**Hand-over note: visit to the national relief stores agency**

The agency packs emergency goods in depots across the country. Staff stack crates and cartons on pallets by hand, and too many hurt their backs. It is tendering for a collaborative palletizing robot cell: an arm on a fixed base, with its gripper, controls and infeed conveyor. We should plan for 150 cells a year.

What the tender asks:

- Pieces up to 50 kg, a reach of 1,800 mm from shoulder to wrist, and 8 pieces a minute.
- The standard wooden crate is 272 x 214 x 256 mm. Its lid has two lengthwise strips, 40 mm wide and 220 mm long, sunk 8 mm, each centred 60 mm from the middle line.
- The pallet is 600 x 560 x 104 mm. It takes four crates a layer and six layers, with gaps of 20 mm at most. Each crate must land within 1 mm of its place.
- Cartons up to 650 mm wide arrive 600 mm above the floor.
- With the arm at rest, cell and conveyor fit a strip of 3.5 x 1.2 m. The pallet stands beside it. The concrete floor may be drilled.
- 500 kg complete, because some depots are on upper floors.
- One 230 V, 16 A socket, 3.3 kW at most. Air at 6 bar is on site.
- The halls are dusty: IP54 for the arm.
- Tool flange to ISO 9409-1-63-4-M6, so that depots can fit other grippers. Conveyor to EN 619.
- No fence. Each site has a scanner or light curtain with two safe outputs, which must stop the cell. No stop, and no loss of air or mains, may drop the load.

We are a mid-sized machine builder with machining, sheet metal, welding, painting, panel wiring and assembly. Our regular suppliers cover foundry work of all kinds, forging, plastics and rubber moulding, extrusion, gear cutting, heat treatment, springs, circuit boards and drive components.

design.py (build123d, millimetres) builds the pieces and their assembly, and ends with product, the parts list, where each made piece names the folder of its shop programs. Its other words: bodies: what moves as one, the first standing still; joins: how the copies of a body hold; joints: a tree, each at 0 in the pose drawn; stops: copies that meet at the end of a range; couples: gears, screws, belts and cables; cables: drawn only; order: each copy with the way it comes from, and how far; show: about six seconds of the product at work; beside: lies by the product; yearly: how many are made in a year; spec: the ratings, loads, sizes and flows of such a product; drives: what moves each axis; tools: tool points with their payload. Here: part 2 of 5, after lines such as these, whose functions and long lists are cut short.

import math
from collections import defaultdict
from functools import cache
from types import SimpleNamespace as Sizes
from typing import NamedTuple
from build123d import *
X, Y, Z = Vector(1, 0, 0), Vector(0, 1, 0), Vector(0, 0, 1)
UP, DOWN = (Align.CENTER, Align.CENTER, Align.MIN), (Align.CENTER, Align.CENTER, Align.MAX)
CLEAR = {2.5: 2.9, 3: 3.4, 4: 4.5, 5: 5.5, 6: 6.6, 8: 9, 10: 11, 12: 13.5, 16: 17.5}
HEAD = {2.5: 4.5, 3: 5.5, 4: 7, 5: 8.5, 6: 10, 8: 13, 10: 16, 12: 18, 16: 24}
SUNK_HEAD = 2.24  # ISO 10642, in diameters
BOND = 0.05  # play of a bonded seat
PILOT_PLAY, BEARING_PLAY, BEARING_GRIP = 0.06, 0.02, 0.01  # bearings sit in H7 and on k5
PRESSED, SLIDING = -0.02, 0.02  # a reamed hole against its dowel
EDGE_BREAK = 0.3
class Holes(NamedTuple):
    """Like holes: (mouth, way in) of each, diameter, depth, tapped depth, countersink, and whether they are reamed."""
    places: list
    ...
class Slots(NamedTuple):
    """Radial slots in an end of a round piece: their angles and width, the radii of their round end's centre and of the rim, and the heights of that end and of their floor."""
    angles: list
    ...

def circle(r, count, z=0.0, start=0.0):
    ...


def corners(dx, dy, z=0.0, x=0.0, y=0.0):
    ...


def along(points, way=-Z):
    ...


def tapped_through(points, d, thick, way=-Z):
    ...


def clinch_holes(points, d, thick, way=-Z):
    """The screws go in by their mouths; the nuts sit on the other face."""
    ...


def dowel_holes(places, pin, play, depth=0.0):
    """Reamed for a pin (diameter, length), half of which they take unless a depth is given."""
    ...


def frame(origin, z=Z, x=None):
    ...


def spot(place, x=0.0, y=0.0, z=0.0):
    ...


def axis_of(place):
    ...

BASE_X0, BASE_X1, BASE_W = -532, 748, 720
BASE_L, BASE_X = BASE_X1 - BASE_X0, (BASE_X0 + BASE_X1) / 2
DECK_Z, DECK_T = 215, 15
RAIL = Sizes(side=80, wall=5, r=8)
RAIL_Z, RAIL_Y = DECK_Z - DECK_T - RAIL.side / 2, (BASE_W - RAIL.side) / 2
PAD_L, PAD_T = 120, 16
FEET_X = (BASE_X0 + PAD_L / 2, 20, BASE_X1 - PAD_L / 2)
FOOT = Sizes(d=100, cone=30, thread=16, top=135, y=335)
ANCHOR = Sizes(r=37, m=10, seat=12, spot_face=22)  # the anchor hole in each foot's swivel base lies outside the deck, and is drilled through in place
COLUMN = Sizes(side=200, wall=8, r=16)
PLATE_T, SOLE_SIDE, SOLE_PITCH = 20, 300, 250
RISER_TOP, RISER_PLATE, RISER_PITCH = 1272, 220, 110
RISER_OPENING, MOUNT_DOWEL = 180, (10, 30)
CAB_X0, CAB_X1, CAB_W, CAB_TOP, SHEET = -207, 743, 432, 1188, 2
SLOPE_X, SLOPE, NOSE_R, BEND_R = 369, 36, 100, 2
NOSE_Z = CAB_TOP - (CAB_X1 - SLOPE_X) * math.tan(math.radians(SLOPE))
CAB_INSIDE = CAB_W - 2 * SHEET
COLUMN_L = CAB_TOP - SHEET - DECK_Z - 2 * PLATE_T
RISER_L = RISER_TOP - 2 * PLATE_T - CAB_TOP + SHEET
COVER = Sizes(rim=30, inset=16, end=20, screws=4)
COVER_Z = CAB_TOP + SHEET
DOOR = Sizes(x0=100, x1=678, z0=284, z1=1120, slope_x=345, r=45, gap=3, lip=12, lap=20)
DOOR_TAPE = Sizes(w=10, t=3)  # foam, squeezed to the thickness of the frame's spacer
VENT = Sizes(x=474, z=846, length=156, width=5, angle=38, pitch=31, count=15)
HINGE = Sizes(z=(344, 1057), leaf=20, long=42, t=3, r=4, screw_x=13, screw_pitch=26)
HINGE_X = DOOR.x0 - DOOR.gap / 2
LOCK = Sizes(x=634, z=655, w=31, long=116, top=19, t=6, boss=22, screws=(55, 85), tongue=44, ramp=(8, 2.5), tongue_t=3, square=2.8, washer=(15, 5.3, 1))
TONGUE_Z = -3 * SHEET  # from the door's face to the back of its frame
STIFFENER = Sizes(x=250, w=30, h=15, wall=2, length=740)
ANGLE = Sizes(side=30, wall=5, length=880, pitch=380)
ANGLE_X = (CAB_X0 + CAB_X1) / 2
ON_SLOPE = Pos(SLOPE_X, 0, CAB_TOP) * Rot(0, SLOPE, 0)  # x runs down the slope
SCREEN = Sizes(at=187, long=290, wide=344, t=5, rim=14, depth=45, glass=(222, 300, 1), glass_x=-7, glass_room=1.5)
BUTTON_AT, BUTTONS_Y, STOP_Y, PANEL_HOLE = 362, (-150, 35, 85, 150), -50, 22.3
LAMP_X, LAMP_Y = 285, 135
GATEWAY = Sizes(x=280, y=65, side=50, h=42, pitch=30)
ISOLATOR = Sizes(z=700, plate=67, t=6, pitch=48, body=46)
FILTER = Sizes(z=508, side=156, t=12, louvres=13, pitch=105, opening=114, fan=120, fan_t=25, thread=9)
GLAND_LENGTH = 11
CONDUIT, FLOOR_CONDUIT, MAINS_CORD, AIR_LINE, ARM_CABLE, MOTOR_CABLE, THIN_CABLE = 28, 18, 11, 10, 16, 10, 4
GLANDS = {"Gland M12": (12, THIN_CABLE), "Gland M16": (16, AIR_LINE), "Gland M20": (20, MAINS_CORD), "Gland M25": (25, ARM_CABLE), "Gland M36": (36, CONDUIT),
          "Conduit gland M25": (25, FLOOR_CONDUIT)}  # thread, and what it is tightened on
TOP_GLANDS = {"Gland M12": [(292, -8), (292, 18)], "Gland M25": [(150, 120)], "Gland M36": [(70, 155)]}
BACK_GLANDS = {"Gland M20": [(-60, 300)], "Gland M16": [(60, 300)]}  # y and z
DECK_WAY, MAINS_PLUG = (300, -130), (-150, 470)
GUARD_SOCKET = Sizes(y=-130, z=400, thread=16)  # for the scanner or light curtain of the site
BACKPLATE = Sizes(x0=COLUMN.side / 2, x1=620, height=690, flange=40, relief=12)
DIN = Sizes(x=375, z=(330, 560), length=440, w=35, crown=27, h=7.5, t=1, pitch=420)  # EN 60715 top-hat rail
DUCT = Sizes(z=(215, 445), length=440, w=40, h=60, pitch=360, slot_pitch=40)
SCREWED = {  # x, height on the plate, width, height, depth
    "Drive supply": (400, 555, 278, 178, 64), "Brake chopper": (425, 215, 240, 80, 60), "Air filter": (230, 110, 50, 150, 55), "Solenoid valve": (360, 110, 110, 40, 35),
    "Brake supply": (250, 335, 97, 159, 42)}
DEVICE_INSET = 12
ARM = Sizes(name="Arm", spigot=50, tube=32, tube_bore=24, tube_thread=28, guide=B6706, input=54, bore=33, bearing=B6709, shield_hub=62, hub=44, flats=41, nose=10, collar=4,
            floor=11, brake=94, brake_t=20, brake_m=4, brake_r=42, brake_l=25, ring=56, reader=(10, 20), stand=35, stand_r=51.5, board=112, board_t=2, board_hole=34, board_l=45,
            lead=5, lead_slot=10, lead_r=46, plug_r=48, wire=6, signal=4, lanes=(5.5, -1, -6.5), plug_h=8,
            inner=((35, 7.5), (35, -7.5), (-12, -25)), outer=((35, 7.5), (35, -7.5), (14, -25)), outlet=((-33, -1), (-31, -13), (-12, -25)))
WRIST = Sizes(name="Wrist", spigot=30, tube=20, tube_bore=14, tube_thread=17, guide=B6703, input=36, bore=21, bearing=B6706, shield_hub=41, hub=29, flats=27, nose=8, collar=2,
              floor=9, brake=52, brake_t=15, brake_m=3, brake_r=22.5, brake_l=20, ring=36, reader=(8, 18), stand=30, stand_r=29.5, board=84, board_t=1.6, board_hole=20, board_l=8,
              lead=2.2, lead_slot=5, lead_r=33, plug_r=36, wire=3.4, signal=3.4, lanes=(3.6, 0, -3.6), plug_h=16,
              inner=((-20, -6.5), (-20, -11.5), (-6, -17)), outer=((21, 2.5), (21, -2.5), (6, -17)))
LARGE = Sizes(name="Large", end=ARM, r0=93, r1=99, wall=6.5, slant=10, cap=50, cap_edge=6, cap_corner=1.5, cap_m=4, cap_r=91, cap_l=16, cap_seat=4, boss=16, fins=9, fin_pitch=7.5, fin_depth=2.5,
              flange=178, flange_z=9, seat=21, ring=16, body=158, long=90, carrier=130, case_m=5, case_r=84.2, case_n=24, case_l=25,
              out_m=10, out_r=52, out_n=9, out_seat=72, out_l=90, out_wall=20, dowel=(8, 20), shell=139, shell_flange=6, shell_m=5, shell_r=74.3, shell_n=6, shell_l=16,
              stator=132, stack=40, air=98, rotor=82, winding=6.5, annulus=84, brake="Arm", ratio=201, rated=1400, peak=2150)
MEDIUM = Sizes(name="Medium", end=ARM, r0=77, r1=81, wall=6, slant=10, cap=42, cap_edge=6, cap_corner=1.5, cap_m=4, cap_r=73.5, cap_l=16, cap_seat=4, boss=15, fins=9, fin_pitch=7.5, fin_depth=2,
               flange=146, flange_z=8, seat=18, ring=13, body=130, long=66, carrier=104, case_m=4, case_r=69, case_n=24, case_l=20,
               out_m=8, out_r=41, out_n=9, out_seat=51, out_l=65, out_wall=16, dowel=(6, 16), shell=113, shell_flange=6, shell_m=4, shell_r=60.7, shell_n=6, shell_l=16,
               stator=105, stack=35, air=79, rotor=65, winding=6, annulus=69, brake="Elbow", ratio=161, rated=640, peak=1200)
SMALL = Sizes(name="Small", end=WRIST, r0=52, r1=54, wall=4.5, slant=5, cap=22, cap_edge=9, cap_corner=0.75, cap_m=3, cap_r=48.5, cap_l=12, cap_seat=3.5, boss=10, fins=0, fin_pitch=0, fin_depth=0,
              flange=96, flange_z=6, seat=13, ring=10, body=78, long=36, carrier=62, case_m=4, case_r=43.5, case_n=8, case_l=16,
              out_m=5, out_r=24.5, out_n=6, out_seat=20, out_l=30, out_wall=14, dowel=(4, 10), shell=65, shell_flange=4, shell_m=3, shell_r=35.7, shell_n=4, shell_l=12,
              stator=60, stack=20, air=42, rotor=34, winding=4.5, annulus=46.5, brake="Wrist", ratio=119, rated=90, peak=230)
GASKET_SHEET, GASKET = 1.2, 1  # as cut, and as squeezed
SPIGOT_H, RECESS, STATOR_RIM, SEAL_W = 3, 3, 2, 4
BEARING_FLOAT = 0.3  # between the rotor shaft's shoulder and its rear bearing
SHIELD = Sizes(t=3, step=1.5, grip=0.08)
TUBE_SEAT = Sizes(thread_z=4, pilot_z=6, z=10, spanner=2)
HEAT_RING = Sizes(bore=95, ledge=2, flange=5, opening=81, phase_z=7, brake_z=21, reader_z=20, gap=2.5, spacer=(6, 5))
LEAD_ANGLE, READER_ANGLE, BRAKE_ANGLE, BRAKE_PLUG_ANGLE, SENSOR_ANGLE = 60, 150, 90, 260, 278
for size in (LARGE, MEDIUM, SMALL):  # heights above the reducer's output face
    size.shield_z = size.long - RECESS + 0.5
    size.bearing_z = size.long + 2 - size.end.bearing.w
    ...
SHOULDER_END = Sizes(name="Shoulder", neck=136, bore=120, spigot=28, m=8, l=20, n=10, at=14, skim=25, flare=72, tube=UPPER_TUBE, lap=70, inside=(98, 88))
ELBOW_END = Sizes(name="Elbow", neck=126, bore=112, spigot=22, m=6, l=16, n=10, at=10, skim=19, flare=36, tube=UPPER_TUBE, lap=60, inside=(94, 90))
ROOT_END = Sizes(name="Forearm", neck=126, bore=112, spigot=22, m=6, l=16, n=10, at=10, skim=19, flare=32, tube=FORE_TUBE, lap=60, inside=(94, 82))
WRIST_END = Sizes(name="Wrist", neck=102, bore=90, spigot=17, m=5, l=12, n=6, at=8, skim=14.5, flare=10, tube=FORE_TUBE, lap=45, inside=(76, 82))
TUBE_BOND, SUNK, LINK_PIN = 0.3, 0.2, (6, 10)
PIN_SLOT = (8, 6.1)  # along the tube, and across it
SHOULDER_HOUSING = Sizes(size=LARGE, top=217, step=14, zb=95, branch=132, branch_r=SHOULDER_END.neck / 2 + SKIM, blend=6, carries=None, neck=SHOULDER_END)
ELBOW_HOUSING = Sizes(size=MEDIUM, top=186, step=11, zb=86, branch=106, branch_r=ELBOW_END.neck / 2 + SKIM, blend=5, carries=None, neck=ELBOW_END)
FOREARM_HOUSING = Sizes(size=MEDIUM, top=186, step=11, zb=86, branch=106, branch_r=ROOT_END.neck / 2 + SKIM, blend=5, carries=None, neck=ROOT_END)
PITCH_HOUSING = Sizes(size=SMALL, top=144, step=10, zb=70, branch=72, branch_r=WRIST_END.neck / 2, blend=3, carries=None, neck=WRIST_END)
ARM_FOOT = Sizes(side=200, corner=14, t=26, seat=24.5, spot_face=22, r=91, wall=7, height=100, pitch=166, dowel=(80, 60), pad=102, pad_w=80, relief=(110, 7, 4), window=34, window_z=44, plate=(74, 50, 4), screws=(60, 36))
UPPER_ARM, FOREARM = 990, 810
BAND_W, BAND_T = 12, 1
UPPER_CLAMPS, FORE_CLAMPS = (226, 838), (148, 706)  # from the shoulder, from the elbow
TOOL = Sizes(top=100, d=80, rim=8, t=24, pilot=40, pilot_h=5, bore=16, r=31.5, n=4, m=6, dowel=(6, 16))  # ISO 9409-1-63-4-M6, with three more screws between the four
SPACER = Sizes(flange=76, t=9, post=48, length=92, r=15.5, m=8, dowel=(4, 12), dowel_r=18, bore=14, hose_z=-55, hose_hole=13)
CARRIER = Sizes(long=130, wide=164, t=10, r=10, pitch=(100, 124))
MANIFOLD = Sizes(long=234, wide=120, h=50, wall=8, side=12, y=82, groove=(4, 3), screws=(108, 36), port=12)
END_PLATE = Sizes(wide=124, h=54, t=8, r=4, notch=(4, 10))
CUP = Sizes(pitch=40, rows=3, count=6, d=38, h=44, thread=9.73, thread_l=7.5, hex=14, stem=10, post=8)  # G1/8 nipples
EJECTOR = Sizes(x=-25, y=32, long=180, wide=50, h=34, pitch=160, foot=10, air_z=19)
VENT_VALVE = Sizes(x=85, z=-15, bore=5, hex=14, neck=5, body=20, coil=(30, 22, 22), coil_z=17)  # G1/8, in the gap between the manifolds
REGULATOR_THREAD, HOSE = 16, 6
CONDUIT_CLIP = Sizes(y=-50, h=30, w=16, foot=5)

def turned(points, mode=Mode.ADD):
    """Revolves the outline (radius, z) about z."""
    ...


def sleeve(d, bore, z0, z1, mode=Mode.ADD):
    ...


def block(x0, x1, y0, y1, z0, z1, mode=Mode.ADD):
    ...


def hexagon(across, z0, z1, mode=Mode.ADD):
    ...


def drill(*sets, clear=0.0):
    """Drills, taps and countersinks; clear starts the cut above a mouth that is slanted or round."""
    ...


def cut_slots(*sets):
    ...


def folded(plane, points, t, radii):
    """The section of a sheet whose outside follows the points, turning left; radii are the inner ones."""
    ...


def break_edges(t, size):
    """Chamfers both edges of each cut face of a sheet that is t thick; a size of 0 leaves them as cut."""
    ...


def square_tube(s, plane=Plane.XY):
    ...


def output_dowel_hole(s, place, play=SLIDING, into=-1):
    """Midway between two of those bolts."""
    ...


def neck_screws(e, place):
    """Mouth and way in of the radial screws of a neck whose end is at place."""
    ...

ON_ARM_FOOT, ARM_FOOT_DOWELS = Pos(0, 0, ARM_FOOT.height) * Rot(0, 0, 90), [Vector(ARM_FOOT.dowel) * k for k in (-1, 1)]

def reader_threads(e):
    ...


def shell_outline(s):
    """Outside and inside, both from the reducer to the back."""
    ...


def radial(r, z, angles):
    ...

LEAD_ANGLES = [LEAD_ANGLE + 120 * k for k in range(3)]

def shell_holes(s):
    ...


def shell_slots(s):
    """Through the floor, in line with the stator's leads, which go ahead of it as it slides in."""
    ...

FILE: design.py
def shield_outline(s):
    """It shuts the motor toward the reducer: the lip seal goes in from the front, the bearing from behind."""
    e, rim, top = s.end, (s.stator + SHIELD.step + SHIELD.grip) / 2, s.shield_z + SHIELD.t
    hub, race, web, end = e.shield_hub / 2, (e.bearing.d + BEARING_PLAY) / 2, e.bearing.d / 2 - 1.5, s.bearing_z + e.bearing.w
    outside = [(hub - 0.5, s.seal_z), (hub, s.seal_z + 0.5), (hub, s.shield_z), (rim, s.shield_z), (rim, top - 0.3), (rim - 0.3, top), (hub, top), (hub, end)]
    inside = [(race + 0.4, s.seal_z), (race, s.seal_z + 0.4), (race, s.seal_z + SEAL_W), (web, s.seal_z + SEAL_W), (web, s.bearing_z), (race, s.bearing_z), (race, end - 0.4), (race + 0.4, end)]
    return outside, inside


def turned_piece(outline, holes, *slots):
    outside, inside = outline
    with BuildPart() as piece:
        turned(outside + inside[::-1])
        drill(*holes.values())
        cut_slots(*slots)
    return piece.part


@cache
def make_large_motor_shell():
    return turned_piece(shell_outline(LARGE), shell_holes(LARGE), shell_slots(LARGE))


def make_medium_motor_shell():
    return turned_piece(shell_outline(MEDIUM), shell_holes(MEDIUM), shell_slots(MEDIUM))


@cache
def make_small_motor_shell():
    return turned_piece(shell_outline(SMALL), shell_holes(SMALL), shell_slots(SMALL))


@cache
def make_large_motor_shield():
    return turned_piece(shield_outline(LARGE), {})


def make_medium_motor_shield():
    return turned_piece(shield_outline(MEDIUM), {})


@cache
def make_small_motor_shield():
    return turned_piece(shield_outline(SMALL), {})


def rotor_shaft_outline(s):
    """From the nose in the reducer's input: seal and front bearing, magnets, rear bearing, brake, encoder ring."""
    e, seat, journal, shoulder = s.end, (s.rotor - BOND) / 2, (s.end.bearing.bore + BEARING_GRIP) / 2, s.end.bearing.bore / 2 + 1.1
    hub, ring, guide = e.hub / 2, (e.flats - PILOT_PLAY) / 2, e.guide.d / 2
    nose, front, barrel, rear = s.input_z - e.nose + 0.5, s.bearing_z + e.bearing.w, s.rotor_z + s.stack + 4, s.floor_z - BEARING_FLOAT
    outside = [(hub - 0.5, nose), (hub, nose + 0.5), (hub, s.input_z + 0.5), (journal, s.seal_z), (journal, front), (shoulder, front), (shoulder, front + 0.5), (seat + 2, front + 0.5),
               (seat + 2, s.rotor_z), (seat, s.rotor_z), (seat, barrel - 0.4), (seat - 0.4, barrel), (shoulder, barrel), (shoulder, rear), (journal, rear), (journal, s.back_z - 1),
               (hub, s.back_z), (hub, s.motor_ring_z), (ring, s.motor_ring_z), (ring, s.shaft_z - 0.3), (ring - 0.3, s.shaft_z)]
    inside = [(e.bore / 2, nose), (e.bore / 2, s.guide_z - 0.5), (guide, s.guide_z - 0.5), (guide, s.shaft_z - 0.3), (guide + 0.3, s.shaft_z)]
    return outside, inside


def rotor_shaft(s):
    e, blank = s.end, turned_piece(rotor_shaft_outline(s), {})
    with BuildPart() as shaft:
        add(blank)
        for z0, z1 in ((0, s.input_z + 0.5), (s.back_z + 1, s.shaft_z)):  # two flats at each end, for the reducer and for the brake
            for k in (-1, 1):
                block(*sorted((k * e.flats / 2, k * e.hub)), -e.hub, e.hub, z0, z1, Mode.SUBTRACT)
    return shaft.part


@cache
def make_large_rotor_shaft():
    return rotor_shaft(LARGE)


def make_medium_rotor_shaft():
    return rotor_shaft(MEDIUM)


@cache
def make_small_rotor_shaft():
    return rotor_shaft(SMALL)


def output_tube_outline(s):
    """It is screwed into the reducer's output, up to a shoulder; its rear end runs in a ball bearing, beside its encoder ring."""
    e, t = s.end, TUBE_SEAT
    thread, pilot, journal, ring = e.tube_thread / 2, (e.tube_thread + 1 - BEARING_PLAY) / 2, (e.guide.bore + BEARING_GRIP) / 2, (e.guide.bore - 1 - BEARING_PLAY) / 2
    outside = [(thread - 0.6, -SPIGOT_H), (thread, 0.6 - SPIGOT_H), (thread, t.pilot_z), (pilot, t.pilot_z + 0.5), (pilot, t.z), (e.tube / 2, t.z), (e.tube / 2, s.guide_z),
               (journal, s.guide_z), (journal, s.output_ring_z - 0.6), (journal - 0.1, s.output_ring_z), (ring, s.output_ring_z), (ring, s.tube_z - 0.3), (ring - 0.3, s.tube_z)]
    return outside, [(e.tube_bore / 2, -SPIGOT_H), (e.tube_bore / 2, s.tube_z)]


def output_tube_holes(s):
    r = (s.end.guide.bore - 1) / 2
    return {"pin spanner": Holes(radial(r, s.board_z, (0, 180)), TUBE_SEAT.spanner, r - s.end.tube_bore / 2 + 0.5)}


@cache
def make_large_output_tube():
    return turned_piece(output_tube_outline(LARGE), output_tube_holes(LARGE))


def make_medium_output_tube():
    return turned_piece(output_tube_outline(MEDIUM), output_tube_holes(MEDIUM))


@cache
def make_small_output_tube():
    return turned_piece(output_tube_outline(SMALL), output_tube_holes(SMALL))


# The heat ring stands round the brake, on the motor's shell, and takes the transistors' heat from the board; the shell's back is z = 0.
HEAT_RING.top = ARM.stand - HEAT_RING.gap
HEAT_RING_OUTLINE = (
    [(ARM.board / 2, -HEAT_RING.ledge), (ARM.board / 2, HEAT_RING.top - 0.3), (ARM.board / 2 - 0.3, HEAT_RING.top)],
    [(HEAT_RING.bore / 2 + 0.4, -HEAT_RING.ledge), (HEAT_RING.bore / 2, 0.4 - HEAT_RING.ledge), (HEAT_RING.bore / 2, HEAT_RING.top - HEAT_RING.flange),
     (HEAT_RING.opening / 2, HEAT_RING.top - HEAT_RING.flange), (HEAT_RING.opening / 2, HEAT_RING.top)])
HEAT_RING_HOLES = {"screws": Holes(along(circle(ARM.stand_r, 3, HEAT_RING.top)), CLEAR[3], HEAT_RING.top + HEAT_RING.ledge),
                   "spacers": dowel_holes(along(circle(ARM.stand_r, 3, HEAT_RING.top)), HEAT_RING.spacer, PRESSED, HEAT_RING.spacer[1] - HEAT_RING.gap)}
# The ring comes down over the leads of motor and brake, so their slots are open below; the reader's lead comes down with the board, so its slot is open above.
HEAT_RING_SLOTS = {"phases": Slots(LEAD_ANGLES, ARM.lead_slot, HEAT_RING.bore / 2 - 2, ARM.board / 2, -HEAT_RING.ledge, HEAT_RING.phase_z),
                   "brake": Slots([BRAKE_PLUG_ANGLE], ARM.lead_slot, HEAT_RING.bore / 2 - 2, ARM.board / 2, -HEAT_RING.ledge, HEAT_RING.brake_z),
                   "reader": Slots([READER_ANGLE], ARM.lead_slot, HEAT_RING.opening / 2 - 2, ARM.board / 2, HEAT_RING.top, HEAT_RING.reader_z)}


@cache
def make_heat_ring():
    return turned_piece(HEAT_RING_OUTLINE, HEAT_RING_HOLES, *HEAT_RING_SLOTS.values())


def board_holes(e):
    return {"stand": Holes(along(circle(e.stand_r, 3, e.board_t)), 3.2, e.board_t),
            "reader": Holes([(p + Z * e.board_t, way) for p, way in reader_threads(e).places], 2.7, e.board_t)}


def drive_board(e):
    with BuildPart() as board:
        sleeve(e.board, e.board_hole, 0, e.board_t)
        drill(*board_holes(e).values())
    return board.part


@cache
def make_arm_drive_board():
    return drive_board(ARM)


@cache
def make_wrist_drive_board():
    return drive_board(WRIST)


# Links. Two cross pins, pressed into each end, clock it in slots of its tube and back up the bond; they lie under the clamp bands
SHOULDER_END.pin = UPPER_CLAMPS[0] - SHOULDER_HOUSING.branch
ELBOW_END.pin = UPPER_ARM - UPPER_CLAMPS[1] - ELBOW_HOUSING.branch
ROOT_END.pin = FORE_CLAMPS[0] - FOREARM_HOUSING.branch
WRIST_END.pin = FOREARM - FORE_CLAMPS[1] - PITCH_HOUSING.branch


def tube_end_outline(e):
    """The shoulder that meets the neck is z = 0; the tube goes on from above."""
    spigot, lap, end = (e.bore - PILOT_PLAY) / 2, e.tube.d / 2 - e.tube.wall - TUBE_BOND / 2, e.flare + e.lap
    outside = [(spigot - 1, -e.spigot), (spigot, 1 - e.spigot), (spigot, 0), (e.neck / 2, 0), (e.neck / 2, 4), (e.tube.d / 2, e.flare), (lap, e.flare), (lap, end - 1), (lap - 1, end)]
    first, second = e.inside[0] / 2, e.inside[1] / 2
    return outside, [(first, -e.spigot), (first, e.flare / 2 - 4), (second, e.flare / 2 - 4 + abs(first - second)), (second, end)]


def tube_end_holes(e):
    wall, sunk = (e.bore - e.inside[0]) / 2 + 1, (e.neck - e.bore) / 2 + SUNK
    lap = e.tube.d / 2 - e.tube.wall
    return {"screws": Holes([(p + way * sunk, way) for p, way in neck_screws(e, Location())], e.m, wall, wall),
            "pins": dowel_holes(radial(lap, e.pin, (0, 180)), LINK_PIN, PRESSED, lap - e.inside[1] / 2 + 0.5)}


def link_pins(first, second):
    """Mouth and way in of each. The slots take up what the sawn length strays, and are filled with the epoxy."""
    tube = first.tube
    return [pin for z in (first.pin - first.flare, tube.length + second.flare - second.pin) for pin in radial(tube.d / 2, z, (0, 180))]


def link_tube(first, second):
    with BuildPart() as tube:
        sleeve(first.tube.d, first.tube.d - 2 * first.tube.wall, 0, first.tube.length)
        with BuildSketch(Plane.YZ):
            with Locations(*[(0, p.Z) for p, _ in link_pins(first, second)[::2]]):
                SlotOverall(*PIN_SLOT, rotation=90)
        extrude(amount=first.tube.d, both=True, mode=Mode.SUBTRACT)
    return tube.part


def make_shoulder_tube_end():
    return turned_piece(tube_end_outline(SHOULDER_END), tube_end_holes(SHOULDER_END))


def make_elbow_tube_end():
    return turned_piece(tube_end_outline(ELBOW_END), tube_end_holes(ELBOW_END))


def make_forearm_tube_end():
    return turned_piece(tube_end_outline(ROOT_END), tube_end_holes(ROOT_END))


def make_wrist_tube_end():
    return turned_piece(tube_end_outline(WRIST_END), tube_end_holes(WRIST_END))


def make_upper_arm_tube():
    return link_tube(SHOULDER_END, ELBOW_END)


def make_forearm_tube():
    return link_tube(ROOT_END, WRIST_END)


def conduit_offset(d):
    return d / 2 + BAND_T + 4 + CONDUIT / 2


@cache
def make_clamp_band(d):
    with BuildPart() as band:
        sleeve(d + 2 * BAND_T, d, -BAND_W / 2, BAND_W / 2)
        with Locations(Rot(0, 0, -115) * Pos(d / 2 + 4.5, 0, 0) * Rot(90, 0, 0)):  # the worm's housing
            Cylinder(4, 24)
    return band.part


@cache
def make_conduit_holder(d):
    with BuildPart() as holder:
        with BuildSketch():
            with Locations((conduit_offset(d), 0)):
                Circle(CONDUIT / 2 + 5)
            with Locations((d / 2 + 6, 0)):
                Rectangle(20, 30)
            with Locations((conduit_offset(d), 0)):
                Circle(CONDUIT / 2 + 0.5, mode=Mode.SUBTRACT)
            Circle(d / 2 + BAND_T, mode=Mode.SUBTRACT)
        extrude(amount=BAND_W / 2 + 2, both=True)
    return holder.part


def make_conduit_clip():
    c = CONDUIT_CLIP
    with BuildPart() as clip:
        with BuildSketch(Plane.YZ):
            Rectangle(CONDUIT, c.h, align=(Align.CENTER, Align.MIN))
            with Locations((0, c.h)):
                Circle(CONDUIT / 2 + 3)
                Circle(CONDUIT / 2 + 0.2, mode=Mode.SUBTRACT)
        extrude(amount=c.w / 2, both=True)
        sleeve(HEAD[5] + 2, 0, c.foot, 2 * c.h, Mode.SUBTRACT)
        Hole(CLEAR[5] / 2)
    return clip.part


def make_regulator():
    with BuildPart() as body:
        turned([(3, -11), (REGULATOR_THREAD / 2, -11), (REGULATOR_THREAD / 2, 0), (32, 0), (32, 44), (29, 60), (22, 74), (6, 74), (6, 96), (0, 96), (0, 20), (3, 20)])
        drill(Holes([(Vector(0, 32, 20), -Y)], HOSE, 32))  # inlet
    return body.part


def make_regulator_knob():
    with BuildPart() as knob:
        turned([(0, 96), (6, 96), (6, 74), (22, 74), (20.5, 112), (18, 115), (0, 115)])
        with Locations((0, 0, 80)):
            with PolarLocations(23, 10):
                Cylinder(3, 40, align=UP, mode=Mode.SUBTRACT)
    return knob.part


# Gripper
TOOL_FLANGE_OUTLINE = (
    [(TOOL.d / 2 - 1, -TOOL.t), (TOOL.d / 2, 1 - TOOL.t), (TOOL.d / 2, TOOL.rim - TOOL.t), (TOOL.top / 2, -3), (TOOL.top / 2, 0)],
    [(TOOL.pilot / 2 + 0.5, -TOOL.t), (TOOL.pilot / 2, 0.5 - TOOL.t), (TOOL.pilot / 2, TOOL.pilot_h + 1 - TOOL.t), (TOOL.bore / 2, TOOL.pilot_h + 1 - TOOL.t),
     (TOOL.bore / 2, -SPIGOT_H - 1), (WRIST.spigot / 2, -SPIGOT_H - 1), (WRIST.spigot / 2, -0.5), (WRIST.spigot / 2 + 0.5, 0)])
DOWEL_AT = Vector(TOOL.r, 0, 0).rotate(Axis.Z, 180 / TOOL.n)
TOOL_SCREWS = circle(TOOL.r, 2 * TOOL.n, start=180 / TOOL.n)[1:]  # the dowel has the eighth place
TOOL_FLANGE_HOLES = {"output": Holes(along(circle(SMALL.out_r, SMALL.out_n, 0, -90)), SMALL.out_m, 14.5, 12),
                     "tool": Holes(along([p - Z * TOOL.t for p in TOOL_SCREWS], Z), TOOL.m, 16, 13),
                     "output dowel": output_dowel_hole(SMALL, Rot(0, 0, -90)),
                     "dowel": dowel_holes(along([DOWEL_AT - Z * TOOL.t], Z), TOOL.dowel, SLIDING)}
SPACER_OUTLINE = (
    [(SPACER.post / 2 - 0.5, -SPACER.length), (SPACER.post / 2, 0.5 - SPACER.length), (SPACER.post / 2, -SPACER.t), (SPACER.flange / 2, -SPACER.t), (SPACER.flange / 2, 0),
     ((TOOL.pilot - PILOT_PLAY) / 2, 0), ((TOOL.pilot - PILOT_PLAY) / 2, TOOL.pilot_h - 0.5), (TOOL.pilot / 2 - 0.5, TOOL.pilot_h)],
    [(SPACER.bore / 2, -SPACER.length), (SPACER.bore / 2, TOOL.pilot_h)])
SPACER_HOLES = {"flange": Holes(along([p - Z * SPACER.t for p in TOOL_SCREWS], Z), CLEAR[TOOL.m], SPACER.t),
                "carrier": Holes(along(circle(SPACER.r, 4, -SPACER.length, 45), Z), SPACER.m, 21, 17),
                "dowel": dowel_holes(along([DOWEL_AT]), TOOL.dowel, PRESSED, SPACER.t),
                "carrier dowels": dowel_holes(along(circle(SPACER.dowel_r, 2, -SPACER.length), Z), SPACER.dowel, PRESSED),
                "hose": Holes([(Vector(-SPACER.post / 2, 0, SPACER.hose_z), X)], SPACER.hose_hole, SPACER.post / 2 - 3)}
CARRIER_HOLES = {"spacer": Holes(along(circle(SPACER.r, 4, 0, 45), Z), CLEAR[SPACER.m], CARRIER.t),
                 "dowels": dowel_holes(along(circle(SPACER.dowel_r, 2, CARRIER.t)), SPACER.dowel, SLIDING, CARRIER.t),
                 "manifolds": Holes(along(corners(*CARRIER.pitch, CARRIER.t)), CLEAR[6], CARRIER.t),
                 "clip": tapped_through([(0, CONDUIT_CLIP.y, CARRIER.t)], 5, CARRIER.t)}
MANIFOLD_SIDE = [(MANIFOLD.wide / 2, z) for z in (-MANIFOLD.h, -(MANIFOLD.h + MANIFOLD.groove[0]) / 2)] + [
    (MANIFOLD.wide / 2 - MANIFOLD.groove[1], -(MANIFOLD.h + k * MANIFOLD.groove[0]) / 2) for k in (1, -1)] + [(MANIFOLD.wide / 2, z) for z in (-(MANIFOLD.h - MANIFOLD.groove[0]) / 2, 0)]
MANIFOLD_SECTION = MANIFOLD_SIDE + [(-y, z) for y, z in MANIFOLD_SIDE[::-1]]
MANIFOLD_ROOM = (MANIFOLD.wide - 2 * MANIFOLD.side, MANIFOLD.h - 2 * MANIFOLD.wall)
CUP_POINTS = [Vector((i - (CUP.count - 1) / 2) * CUP.pitch, (k - (CUP.rows - 1) / 2) * CUP.pitch, -MANIFOLD.h) for i in range(CUP.count) for k in range(CUP.rows)]
MANIFOLD_HOLES = {
    "cups": tapped_through(CUP_POINTS, CUP.thread, MANIFOLD.wall, Z),
    "ends": Holes([(Vector(k * MANIFOLD.long / 2, p.X, p.Y), X * -k) for k in (-1, 1) for p in corners(*MANIFOLD.screws, y=-MANIFOLD.h / 2)], 5, 16, 13),
    "carrier": tapped_through([(k * CARRIER.pitch[0] / 2, CARRIER.pitch[1] / 2 - MANIFOLD.y, 0) for k in (-1, 1)], 6, MANIFOLD.wall),
    "ejector": tapped_through([(k * EJECTOR.pitch / 2, EJECTOR.y, 0) for k in (-1, 1)], 5, MANIFOLD.wall),
    "vent": tapped_through([(VENT_VALVE.x, -MANIFOLD.wide / 2, VENT_VALVE.z)], CUP.thread, MANIFOLD.side, Y),
    "port": Holes(along([(0, EJECTOR.y, 0)]), MANIFOLD.port, MANIFOLD.wall)}


def make_tool_flange():
    return turned_piece(TOOL_FLANGE_OUTLINE, TOOL_FLANGE_HOLES)


def make_tool_spacer():
    return turned_piece(SPACER_OUTLINE, SPACER_HOLES)


def make_carrier_plate():
    with BuildPart() as plate:
        with BuildSketch():
            RectangleRounded(CARRIER.long, CARRIER.wide, CARRIER.r)
        extrude(amount=CARRIER.t)
        drill(*CARRIER_HOLES.values())
    return plate.part


@cache
def make_manifold():
    with BuildPart() as manifold:
        with BuildSketch(Plane.YZ):
            Polygon(*MANIFOLD_SECTION, align=None)
            with Locations((0, -MANIFOLD.h / 2)):
                Rectangle(*MANIFOLD_ROOM, mode=Mode.SUBTRACT)
        extrude(amount=MANIFOLD.long / 2, both=True)
        drill(*MANIFOLD_HOLES.values())
    return manifold.part


END_PLATE_HOLES = Holes(along(corners(*MANIFOLD.screws, END_PLATE.t)), CLEAR[5], END_PLATE.t, sink=SUNK_HEAD * 5)


@cache
def make_end_plate():
    with BuildPart() as plate:
        with BuildSketch():
            RectangleRounded(END_PLATE.wide, END_PLATE.h, END_PLATE.r)
            with GridLocations(END_PLATE.wide, 1, 2, 1):  # in line with the manifold's grooves
                RectangleRounded(2 * END_PLATE.notch[0], END_PLATE.notch[1], 2, mode=Mode.SUBTRACT)
        extrude(amount=END_PLATE.t)
        drill(END_PLATE_HOLES)
    return plate.part


@cache
def make_end_gasket():
    with BuildPart() as gasket:
        with BuildSketch():
            Rectangle(MANIFOLD.wide, MANIFOLD.h)
            Rectangle(*MANIFOLD_ROOM, mode=Mode.SUBTRACT)
            with GridLocations(*MANIFOLD.screws, 2, 2):
                Circle(CLEAR[5] / 2, mode=Mode.SUBTRACT)
        extrude(amount=GASKET_SHEET)
    return gasket.part


@cache
def make_ejector_gasket():
    with BuildPart() as gasket:
        with BuildSketch():
            Rectangle(EJECTOR.long, EJECTOR.wide)
            Circle(MANIFOLD.port / 2, mode=Mode.SUBTRACT)
            with GridLocations(EJECTOR.pitch, 1, 2, 1):
                Circle(CLEAR[5] / 2, mode=Mode.SUBTRACT)
        extrude(amount=GASKET_SHEET)
    return gasket.part


@cache
def make_vent_valve():
    """Without current it is shut. Open, it lets the room's air into the manifold."""
    v = VENT_VALVE
    with BuildPart() as valve:
        Cylinder(CUP.thread / 2, CUP.thread_l, align=DOWN)
        hexagon(v.hex, 0, v.neck)
        sleeve(v.body, 0, v.neck, v.coil_z)
        with Locations((0, 0, v.coil_z)):
            Box(*v.coil, align=UP)
        sleeve(v.bore, 0, -CUP.thread_l, v.neck + 2, Mode.SUBTRACT)  # up to the seat
        drill(Holes(radial(v.body / 2, (v.neck + v.coil_z) / 2, (0, 180)), v.bore, v.body / 2 - 3))  # the inlets
    return valve.part


def make_port_plug():
    with BuildPart() as plug:
        turned([(0, -15), (HOSE / 2 - 0.5, -15), (HOSE / 2 + 0.02, -14), (HOSE / 2 + 0.02, 0), (HOSE / 2 + 0.75, 0), (HOSE / 2 + 0.75, 4), (0, 4)])
    return plug.part


@cache
def make_cup_nipple():
    with BuildPart() as nipple:
        hexagon(CUP.hex, -CUP.stem, 0)
        Cylinder(CUP.thread / 2, CUP.thread_l, align=UP)
        Cylinder(CUP.post / 2, CUP.stem + 7, align=DOWN)
        Hole(2)
    return nipple.part


@cache
def make_bellows_cup():
    r, folds = CUP.d / 2, [(7.5, 0), (7.5, 7), (17.5, 12), (17.5, 14), (10.5, 19), (17.5, 24), (17.5, 26), (10.5, 31), (11, 34)]
    with BuildPart() as cup:
        turned([(a, -CUP.stem - b) for a, b in [(CUP.post / 2, 0), *folds, (r, CUP.h - 1), (r, CUP.h), (r - 1.5, CUP.h), *[(a - 2.5, b) for a, b in folds[:1:-1]], (CUP.post / 2, 8)]])
    return cup.part


@cache
def make_ejector():
    e = EJECTOR
    with BuildPart() as ejector:
        block(-e.long / 2, e.long / 2, -e.wide / 2, e.wide / 2, 0, e.foot)
        block(-e.pitch / 2 + 9, e.pitch / 2 - 9, -e.wide / 2 + 8, e.wide / 2 - 8, e.foot, e.h - 7)
        Cylinder(e.wide / 2 - 1, e.h - 7, align=UP)  # the filter
        block(-e.pitch / 2 + 7, e.pitch / 2 - 7, -e.wide / 2, e.wide / 2, e.h - 7, e.h)
        drill(Holes(along([(k * e.pitch / 2, 0, e.foot) for k in (-1, 1)]), CLEAR[5], e.foot), Holes(along([(0, 0, 0)], Z), MANIFOLD.port, 22),
              Holes([(Vector(k * (e.pitch / 2 - 9), 0, e.air_z), X * -k) for k in (-1, 1)], HOSE, e.pitch / 2 - 9))  # air in, and on to the next
    return ejector.part


# Base, column and riser
FEET = [Vector(x, k * RAIL_Y, 0) for x in FEET_X for k in (-1, 1)]
RAIL_HOLES = Holes(along([(x - BASE_X, RAIL_Y - FOOT.y, -RAIL.side / 2) for x in FEET_X], Z), 18, RAIL.wall)
PAD_HOLES = tapped_through([(0, RAIL_Y - FOOT.y, PAD_T)], FOOT.thread, PAD_T)
ANGLE_Y = CAB_INSIDE / 2 - 18

BACKPLATE_FOOT = [Vector(x, BACKPLATE.flange - 15, 0) for x in (180, 370, 560)]
BACKPLATE_SIDE = [Vector(BACKPLATE.x0, BACKPLATE.flange - 15, z) for z in (120, 370, 620)]
DECK_HOLES = {
    "column": tapped_through(corners(SOLE_PITCH, SOLE_PITCH), 12, DECK_T),
    "cabinet": Holes(along([(ANGLE_X + i * ANGLE.pitch, k * ANGLE_Y, -DECK_T) for i in (-1, 0, 1) for k in (-1, 1)], Z), CLEAR[5], DECK_T),
    "backplate": tapped_through(BACKPLATE_FOOT, 6, DECK_T),
    "column dowels": dowel_holes(along(circle(SOLE_PITCH / 2, 2, 0, 90)), MOUNT_DOWEL, PRESSED, DECK_T),
    "conduit": tapped_through([Vector(DECK_WAY) - Z * DECK_T], GLANDS["Conduit gland M25"][0], DECK_T, Z),
    "pallet guides": tapped_through([p for k in (-1, 1) for p in corners(46, 42, 0, BASE_X0 + 36, k * 294)], 10, DECK_T)._replace(sink=11)}  # these stay open, so their mouths are countersunk
COLUMN_HOLES = Holes(along([p - Z * PLATE_T for p in BACKPLATE_SIDE], -X), 6, COLUMN.wall, COLUMN.wall)
SOLE_HOLES = {"bolts": Holes(along(corners(SOLE_PITCH, SOLE_PITCH, PLATE_T)), CLEAR[12], PLATE_T),
              "dowels": dowel_holes(along(circle(SOLE_PITCH / 2, 2, PLATE_T, 90)), MOUNT_DOWEL, SLIDING, PLATE_T)}
HEAD_HOLES = {"bolts": tapped_through(corners(RISER_PITCH, RISER_PITCH, PLATE_T), 12, PLATE_T),
              "dowels": dowel_holes(along(circle(RISER_PITCH / 2, 2, PLATE_T, 90)), MOUNT_DOWEL, PRESSED, PLATE_T)}
RISER_FLOOR_HOLES = {"bolts": Holes(HEAD_HOLES["bolts"].places, CLEAR[12], PLATE_T), "dowels": dowel_holes(HEAD_HOLES["dowels"].places, MOUNT_DOWEL, SLIDING, PLATE_T)}
RISER_HOLES = {"bolts": tapped_through(corners(ARM_FOOT.pitch, ARM_FOOT.pitch, PLATE_T), 12, PLATE_T),
               "dowels": dowel_holes(along([p + Z * PLATE_T for p in ARM_FOOT_DOWELS]), MOUNT_DOWEL, PRESSED, PLATE_T)}
ANGLE_HOLES = tapped_through([(i * ANGLE.pitch, CAB_INSIDE / 2 - ANGLE_Y, 0) for i in (-1, 0, 1)], 5, ANGLE.wall, Z)


def mitred_rail(length):
    """Its long side is at -y."""
    section = square_tube(RAIL, Plane.YZ)
    with BuildPart() as rail:
        extrude(section, length / 2, both=True)
        for k in (-1, 1):
            split(bisect_by=Plane(origin=(k * (length - RAIL.side) / 2, 0, 0), z_dir=(k, 1, 0)), keep=Keep.BOTTOM)
    return rail.part


def rail_holes(side):
    return RAIL_HOLES._replace(places=[(Vector(p.X * side, p.Y, p.Z), way) for p, way in RAIL_HOLES.places])


def base_rail(side):
    blank = mitred_rail(BASE_L)
    with BuildPart() as rail:
        add(blank)
        drill(rail_holes(side))
    return rail.part


def make_near_base_rail():
    return base_rail(1)


def make_far_base_rail():
    return base_rail(-1)


def make_base_end():
    return mitred_rail(BASE_W)


def straight_tube(s, length, *holes):
    section = square_tube(s)
    with BuildPart() as tube:
        extrude(section, length)
        drill(*holes)
    return tube.part


def make_cross_member():
    return straight_tube(RAIL, BASE_W - 2 * RAIL.side)


def make_deck(edge=EDGE_BREAK):
    with BuildPart() as deck:
        with BuildSketch():
            with Locations((BASE_X, 0)):
                RectangleRounded(BASE_L, BASE_W, 3)
        extrude(amount=-DECK_T)
        break_edges(DECK_T, edge)
        drill(*DECK_HOLES.values())
    return deck.part


def plate(long, wide, t, r, *holes, edge=0.0):
    with BuildPart() as flat:
        with BuildSketch():
            RectangleRounded(long, wide, r)
        extrude(amount=t)
        break_edges(t, edge)
        drill(*holes)
    return flat.part


def make_foot_pad():
    return plate(PAD_L, RAIL.side, PAD_T, 3, PAD_HOLES)


@cache
def make_levelling_foot():
    r = FOOT.d / 2
    with BuildPart() as foot:
        turned([(0, 0), (r - 1, 0), (r, 3), (r, 8), (r - 5, 13), (16, FOOT.cone - 2), (13, FOOT.cone), (FOOT.thread / 2, FOOT.cone), (FOOT.thread / 2, FOOT.top), (0, FOOT.top)])
        hexagon(22, FOOT.cone + 3, FOOT.cone + 17)
        drill(Holes(along([(0, ANCHOR.r, FOOT.cone)]), ANCHOR.spot_face, FOOT.cone - ANCHOR.seat), Holes(along([(0, ANCHOR.r, ANCHOR.seat)]), CLEAR[ANCHOR.m], ANCHOR.seat))
    return foot.part


def make_column():
    return straight_tube(COLUMN, COLUMN_L, COLUMN_HOLES)


def make_column_sole():
    return plate(SOLE_SIDE, SOLE_SIDE, PLATE_T, 10, *SOLE_HOLES.values(), Holes(along([(0, 0, PLATE_T)]), 100, PLATE_T))


def make_column_head():
    return plate(COLUMN.side, COLUMN.side, PLATE_T, COLUMN.r, *HEAD_HOLES.values(), Holes(along([(0, 0, PLATE_T)]), 60, PLATE_T))


def make_riser_floor():
    return plate(COLUMN.side, COLUMN.side, PLATE_T, COLUMN.r, *RISER_FLOOR_HOLES.values(), Holes(along([(0, 0, PLATE_T)]), 60, PLATE_T))


def make_riser_tube():
    return straight_tube(COLUMN, RISER_L)


def make_riser_plate(edge=EDGE_BREAK):
    return plate(RISER_PLATE, RISER_PLATE, PLATE_T, 4, *RISER_HOLES.values(), Holes(along([(0, 0, PLATE_T)]), RISER_OPENING, PLATE_T), edge=edge)


# Cabinet. Side panels, doors and door frames lie flat: their y is the cabinet's height.
def door_outline(grow):
    """The door's edge, moved outward by grow."""
    d = DOOR
    slope_x = d.slope_x + grow * math.tan(math.radians(SLOPE / 2))
    nose = (d.x1 + grow, d.z1 + grow - (d.x1 + grow - slope_x) * math.tan(math.radians(SLOPE)))
    with BuildSketch() as outline:
        Polygon((d.x0 - grow, d.z0 - grow), (d.x1 + grow, d.z0 - grow), nose, (slope_x, d.z1 + grow), (d.x0 - grow, d.z1 + grow), align=None)
        sharp = outline.vertices().sort_by_distance(Vector(nose))
        fillet(sharp[1:], 3)
        fillet(outline.vertices().sort_by_distance(Vector(nose))[0], d.r + grow)
    return outline.sketch


def hinge_holes(side):
    return clinch_holes([(HINGE_X + side * HINGE.screw_x, z + k * HINGE.screw_pitch / 2, SHEET) for z in HINGE.z for k in (-1, 1)], 4, SHEET)


@cache
def make_side_panel(edge=EDGE_BREAK):
    opening = door_outline(DOOR.gap)
    with BuildPart() as panel:
        with BuildSketch() as outline:
            Polygon((CAB_X0, DECK_Z), (CAB_X1, DECK_Z), (CAB_X1, NOSE_Z), (SLOPE_X, CAB_TOP), (CAB_X0, CAB_TOP), align=None)
            fillet(outline.vertices().sort_by_distance((CAB_X1, NOSE_Z))[0], NOSE_R)
            fillet(outline.vertices().sort_by_distance((SLOPE_X, CAB_TOP))[0], BEND_R + SHEET)
            add(opening, mode=Mode.SUBTRACT)
        extrude(amount=SHEET)
        break_edges(SHEET, edge)
        drill(hinge_holes(-1))
    return panel.part


@cache
def make_door(edge=EDGE_BREAK):
    outline = door_outline(0)
    with BuildPart() as door:
        with BuildSketch():
            add(outline)
            with Locations(*[(VENT.x, VENT.z - k * VENT.pitch) for k in range(VENT.count)]):
                SlotOverall(VENT.length, VENT.width, rotation=-VENT.angle, mode=Mode.SUBTRACT)
            with Locations((LOCK.x, LOCK.z)):
                Circle(LOCK.boss / 2 + 0.2, mode=Mode.SUBTRACT)
            with Locations(*[(LOCK.x, LOCK.z - down) for down in LOCK.screws]):
                Circle(CLEAR[4] / 2, mode=Mode.SUBTRACT)
        extrude(amount=SHEET)
        break_edges(SHEET, edge)
        drill(hinge_holes(1))
    return door.part


def door_surround(outside, inside, t):
    """A band along the door's edge, open at the hinges."""
    outer, inner = door_outline(outside), door_outline(inside)
    with BuildPart() as band:
        with BuildSketch():
            add(outer)
            add(inner, mode=Mode.SUBTRACT)
            with Locations((DOOR.x0 + 30, DOOR.z0 - 50)):
                Rectangle(100, 1000, align=(Align.MAX, Align.MIN), mode=Mode.SUBTRACT)
        extrude(amount=t)
    return band.part


@cache
def make_door_frame():
    return door_surround(DOOR.lap, -DOOR.lip, SHEET)


@cache
def make_frame_spacer():
    return door_surround(DOOR.lap, DOOR.gap, SHEET)


def make_door_gasket():
    return door_surround(DOOR_TAPE.w - DOOR.lip, -DOOR.lip, DOOR_TAPE.t)


def make_door_stiffener():
    s = STIFFENER
    with BuildPart() as channel:
        block(-s.w / 2, s.w / 2, 0, s.h, 0, s.length)
        block(s.wall - s.w / 2, s.w / 2 - s.wall, s.wall, s.h, 0, s.length, Mode.SUBTRACT)
    return channel.part


def make_cabinet_angle():
    a = ANGLE
    with BuildPart() as angle:
        block(-a.length / 2, a.length / 2, 0, a.side, 0, a.side)
        block(-a.length / 2, a.length / 2, a.wall, a.side, a.wall, a.side, Mode.SUBTRACT)
        drill(ANGLE_HOLES)
    return angle.part


ON_TOP, ON_SCREEN = Pos(0, 0, COVER_Z), ON_SLOPE * Pos(SCREEN.at, 0, 0)
ON_ISOLATOR, ON_FILTER = frame((CAB_X1, 0, ISOLATOR.z), X, Y), frame((CAB_X1, 0, FILTER.z), X, Y)
ON_BUTTONS, ON_STOP = [ON_SLOPE * Pos(BUTTON_AT, y, 0) for y in BUTTONS_Y], ON_SLOPE * Pos(BUTTON_AT, STOP_Y, 0)
ON_LAMPS, ON_GATEWAY = [ON_TOP * Pos(LAMP_X, k * LAMP_Y, 0) for k in (-1, 1)], ON_TOP * Pos(GATEWAY.x, GATEWAY.y, 0)
ON_GUARD_SOCKET = frame((CAB_X0, GUARD_SOCKET.y, GUARD_SOCKET.z), -X, Y)
SCREEN_SCREWS = corners(SCREEN.long - 60, SCREEN.wide - SCREEN.rim + 2)
ISOLATOR_SCREWS, FILTER_SCREWS = corners(ISOLATOR.pitch, ISOLATOR.pitch), corners(FILTER.pitch, FILTER.pitch)
GATEWAY_SCREWS = circle(GATEWAY.pitch / 2, 2)
COVER_SCREWS = [Vector(CAB_X0 + COVER.end + i * (SLOPE_X - CAB_X0 - 2 * COVER.end) / (COVER.screws - 1), k * (CAB_W / 2 - COVER.inset), 0) for i in range(COVER.screws) for k in (-1, 1)]
COVER_NUTS = clinch_holes([p + Z * CAB_TOP for p in COVER_SCREWS], 4, SHEET)


def through_sheet(places, d, points=((0, 0, 0),)):
    return Holes([(spot(place, *p), -axis_of(place)) for place in places for p in points], d, SHEET)


def gland_hole(name):
    return GLANDS[name][0] + 0.4


def make_console():
    section = folded(Plane.XZ, [(CAB_X1, DECK_Z), (CAB_X1, NOSE_Z), (SLOPE_X, CAB_TOP), (CAB_X0 + SHEET, CAB_TOP)], SHEET, [NOSE_R - SHEET, BEND_R])
    with BuildPart() as console:
        extrude(section, CAB_INSIDE / 2, both=True)
        with BuildSketch(Plane(origin=((CAB_X0 + SLOPE_X) / 2, 0, CAB_TOP))):  # the opening under the top cover
            RectangleRounded(SLOPE_X - CAB_X0 - 2 * COVER.rim, CAB_INSIDE - 2 * COVER.rim, 10)
        with BuildSketch(Plane(ON_SCREEN)):
            RectangleRounded(SCREEN.long - 2 * SCREEN.rim + 2, SCREEN.wide - 2 * SCREEN.rim + 2, 2)
        extrude(amount=-SHEET, mode=Mode.SUBTRACT)
        drill(through_sheet([*ON_BUTTONS, ON_STOP], PANEL_HOLE), through_sheet([ON_SCREEN], CLEAR[4], SCREEN_SCREWS),
              through_sheet([ON_ISOLATOR], ISOLATOR.body + 2), through_sheet([ON_ISOLATOR], CLEAR[4], ISOLATOR_SCREWS),
              through_sheet([ON_FILTER], FILTER.opening), through_sheet([ON_FILTER], CLEAR[4], FILTER_SCREWS), COVER_NUTS)
    return console.part


def make_top_cover(edge=EDGE_BREAK):
    with BuildPart() as cover:
        block(CAB_X0, SLOPE_X - SHEET, -CAB_W / 2, CAB_W / 2, CAB_TOP, COVER_Z)
        with BuildSketch(Plane(ON_TOP)):
            RectangleRounded(COLUMN.side + 3, COLUMN.side + 3, COLUMN.r + 1.5)
        extrude(amount=-SHEET, mode=Mode.SUBTRACT)
        break_edges(SHEET, edge)
        drill(through_sheet([ON_TOP], CLEAR[4], COVER_SCREWS), through_sheet(ON_LAMPS, PANEL_HOLE), through_sheet([ON_GATEWAY], 12), through_sheet([ON_GATEWAY], CLEAR[4], GATEWAY_SCREWS),
              *[through_sheet([ON_TOP], gland_hole(name), points) for name, points in TOP_GLANDS.items()])
    return cover.part


def make_back_panel():
    with BuildPart() as panel:  # its x is the cabinet's y
        with BuildSketch():
            with Locations((0, (DECK_Z + CAB_TOP) / 2)):
                Rectangle(CAB_INSIDE, CAB_TOP - DECK_Z)
            for name, points in BACK_GLANDS.items():
                with Locations(*points):
                    Circle(gland_hole(name) / 2, mode=Mode.SUBTRACT)
            with Locations((GUARD_SOCKET.y, GUARD_SOCKET.z)):
                Circle(GUARD_SOCKET.thread / 2 + 0.2, mode=Mode.SUBTRACT)
        extrude(amount=SHEET)
    return panel.part


def hinge_leaf(side):
    """The pin is y; the panel's face is z = -r."""
    h, knuckle = HINGE, HINGE.long / 4
    with BuildPart() as leaf:
        block(*sorted((side * (h.r + 0.3), side * h.leaf)), -h.long / 2, h.long / 2, -h.r, h.t - h.r)
        for y0, y1 in [(0.2 - knuckle, knuckle - 0.2)] if side > 0 else [(-h.long / 2, -knuckle), (knuckle, h.long / 2)]:
            block(*sorted((0, side * (h.r + 1))), y0, y1, -h.r, h.t - h.r)
            with Locations(Pos(0, y1, 0) * Rot(90, 0, 0)):
                Cylinder(h.r - 0.1, y1 - y0, align=UP)
        Cylinder(2.05 if side > 0 else 2, h.long, rotation=(90, 0, 0), mode=Mode.SUBTRACT if side > 0 else Mode.ADD)
        drill(Holes(along([(side * h.screw_x, k * h.screw_pitch / 2, h.t - h.r) for k in (-1, 1)]), CLEAR[4], h.t, sink=SUNK_HEAD * 4))
    return leaf.part


LOCK_THREADS = Holes(along([(0, -down, 0) for down in LOCK.screws], Z), 4, 5, 5)
HANDLE_THREAD = Holes(along([(0, 0, TONGUE_Z - LOCK.square)], Z), 5, 12, 12)


def make_lock_case():
    with BuildPart() as case:
        with BuildSketch():
            with Locations((0, LOCK.top - LOCK.long / 2)):
                SlotOverall(LOCK.long, LOCK.w, rotation=90)
        extrude(amount=LOCK.t)
        fillet(case.edges().group_by(Axis.Z)[-1], 2.5)
        Cylinder(LOCK.boss / 2, 2 * SHEET - 0.1, align=DOWN)
        Hole(6.05)
        drill(LOCK_THREADS)
    return case.part


def make_lock_handle():
    with BuildPart() as handle:
        with BuildSketch(Plane.XY.offset(LOCK.t + 0.1)):
            with Locations((0, LOCK.top - LOCK.long / 2)):
                SlotOverall(LOCK.long - 16, 18, rotation=90)
        extrude(amount=4)
        sleeve(12, 0, TONGUE_Z, LOCK.t + 1)
        block(-4, 4, -4, 4, TONGUE_Z - LOCK.square, 0)  # it ends inside the tongue, which the washer clamps on the shoulder
        drill(HANDLE_THREAD, Holes(along([(0, LOCK.top - LOCK.long + 26, LOCK.t + 4.1)]), 12, 2))  # the key hole
    return handle.part


def make_lock_tongue():
    with BuildPart() as tongue:
        with BuildSketch():
            with Locations((LOCK.tongue / 2 - 5, 0)):
                SlotOverall(LOCK.tongue + 10, 20)
            Rectangle(8.1, 8.1, mode=Mode.SUBTRACT)
        extrude(amount=-LOCK.tongue_t)
        run, rise = LOCK.ramp
        for k in (-1, 1):  # a ramp on each edge rides up the frame and draws the door on to its gasket
            with BuildSketch(Plane.YZ.offset(LOCK.boss / 2)):
                Polygon((k * (10 - run), 0), (k * 10, -rise), (k * 10, 0), align=None)
            extrude(amount=LOCK.tongue, dir=X, mode=Mode.SUBTRACT)
    return tongue.part


SCREEN_THREADS = Holes(along(SCREEN_SCREWS, Z), 4, 4.5, 4.5)


def make_screen():
    s = SCREEN
    with BuildPart() as screen:
        with BuildSketch():
            RectangleRounded(s.long, s.wide, 4)
        extrude(amount=s.t)
        block(s.rim - s.long / 2, s.long / 2 - s.rim, s.rim - s.wide / 2, s.wide / 2 - s.rim, -s.depth, 0)
        with Locations((s.glass_x, 0, s.t)):
            Box(s.glass[0] + 2 * s.glass_room, s.glass[1] + 2 * s.glass_room, s.glass[2], align=DOWN, mode=Mode.SUBTRACT)
        drill(SCREEN_THREADS)
    return screen.part


def make_screen_glass():
    with BuildPart() as glass:
        with Locations((SCREEN.glass_x, 0, SCREEN.t)):
            Box(*SCREEN.glass, align=DOWN)
    return glass.part


def panel_device(head):
    """A 22 mm device: its head above the panel, a thread through it, its contacts behind."""
    with BuildPart() as device:
        turned([(0, -38), (9.5, -38), (9.5, -14), (11, -14), (11, 0), *head])
    return device.part


def make_push_button():
    return panel_device([(12.5, 0), (12.5, 1.2), (11, 2), (8.5, 2), (8.5, 1.4), (7.5, 1.4), (7.5, 2.4), (0, 2.4)])


def make_stop_button():
    return panel_device([(14, 0), (14, 5), (9, 5), (9, 10), (16, 10), (16, 17), (13, 20), (0, 21)])


def make_dome_lamp():
    with BuildPart() as lamp:
        sleeve(54, 0, 0, 54)
        fillet(lamp.edges().sort_by(Axis.Z)[-1], 25)
        sleeve(56, 0, 0, 14)
        turned([(0, -22), (9.5, -22), (9.5, -14), (11, -14), (11, 0), (0, 0)])
    return lamp.part


GATEWAY_THREADS = Holes(along(GATEWAY_SCREWS, Z), 4, 9, 9)


def make_gateway():
    with BuildPart() as box:
        Box(GATEWAY.side, GATEWAY.side, GATEWAY.h, align=UP)
        fillet(box.edges().filter_by(Axis.Z) + box.edges().group_by(Axis.Z)[-1], 4)
        drill(GATEWAY_THREADS)
    return box.part


ISOLATOR_THREADS = Holes(along(ISOLATOR_SCREWS, Z), 4, 5, 5)


def make_isolator():
    with BuildPart() as switch:
        with BuildSketch():
            RectangleRounded(ISOLATOR.plate, ISOLATOR.plate, 5)
        extrude(amount=ISOLATOR.t)
        turned([(0, -60), (ISOLATOR.body / 2, -60), (ISOLATOR.body / 2, 0), (32, 0), (31, 24), (0, 24)])
        drill(ISOLATOR_THREADS)
    return switch.part


def make_isolator_handle():
    with BuildPart() as handle:
        sleeve(56, 0, 24, 27)
        with BuildSketch(Plane.XY.offset(27)):
            SlotOverall(62, 15, rotation=90)
        extrude(amount=17, taper=6)
    return handle.part


FILTER_THREADS = Holes(along(FILTER_SCREWS, Z), 4, FILTER.thread, FILTER.thread)


def make_filter_grille():
    f = FILTER
    with BuildPart() as grille:
        with BuildSketch():
            RectangleRounded(f.side, f.side, 6)
        extrude(amount=f.t, taper=10)
        with Locations(*[Pos(0, (k - (f.louvres - 1) / 2) * 10.5, f.t) * Rot(-35, 0, 0) for k in range(f.louvres)]):
            Box(f.side - 20, 5.5, 9, mode=Mode.SUBTRACT)
        Cylinder(f.opening / 2, f.t - 4, align=UP, mode=Mode.SUBTRACT)
        with Locations(*FILTER_SCREWS):
            Cylinder(4.5, f.thread + 1.5, align=UP)
        drill(FILTER_THREADS)
    return grille.part


def make_fan():
    with BuildPart() as fan:
        with BuildSketch():
            RectangleRounded(FILTER.fan, FILTER.fan, 6)
            Circle(FILTER.opening / 2, mode=Mode.SUBTRACT)
        extrude(amount=FILTER.fan_t)
        Cylinder(21, FILTER.fan_t - 2, align=UP)
        Box(FILTER.opening + 2, 5, 3, align=UP)
        with Locations((0, 0, 13)):
            with PolarLocations(37, 7):
                Box(36, 24, 1.5, rotation=(35, 0, 0))
        drill(Holes(along(FILTER_SCREWS, Z), CLEAR[4], FILTER.fan_t))
    return fan.part


@cache
def make_gland(d, bore):
    with BuildPart() as gland:
        turned([(0, -GLAND_LENGTH), (d / 2, -GLAND_LENGTH), (d / 2, 0), (d / 2 + 2, 0), (d / 2 + 2, 14 + d / 4), (d / 2 - 1, 19 + d / 4), (0, 19 + d / 4)])
        hexagon(d + 5, 0, 5)
        Hole(bore / 2)  # as tightened
    return gland.part


def make_guard_socket():
    with BuildPart() as socket:  # IEC 61076-2-101, M12, A-coded
        sleeve(GUARD_SOCKET.thread, 0, -GLAND_LENGTH, 0)
        hexagon(19, 0, 4)
        sleeve(15, 0, 4, 14)
        sleeve(12, 8.2, 6, 14, Mode.SUBTRACT)
    return socket.part


# Electrics. The backplate's face is y = 0, its foot z = 0.
def on_backplate(x, z):
    return frame((x, 0, DECK_Z + z), -Y, X)


def behind_backplate(x, z):
    return frame((x, SHEET, DECK_Z + z), Y, -X)


def device_threads(name):
    _, _, w, h, _ = SCREWED[name]
    return Holes(along([Vector(w / 2 - DEVICE_INSET, h / 2 - DEVICE_INSET, 0) * k for k in (-1, 1)], Z), 4, 8, 8)


BACKPLATE_NUTS = clinch_holes([(DIN.x + k * pitch / 2, 0, z) for heights, pitch in ((DIN.z, DIN.pitch), (DUCT.z, DUCT.pitch)) for z in heights for k in (-1, 1)], 4, SHEET, Y)
BACKPLATE_WAYS = [(180, 650), (585, 650), (585, 130)]
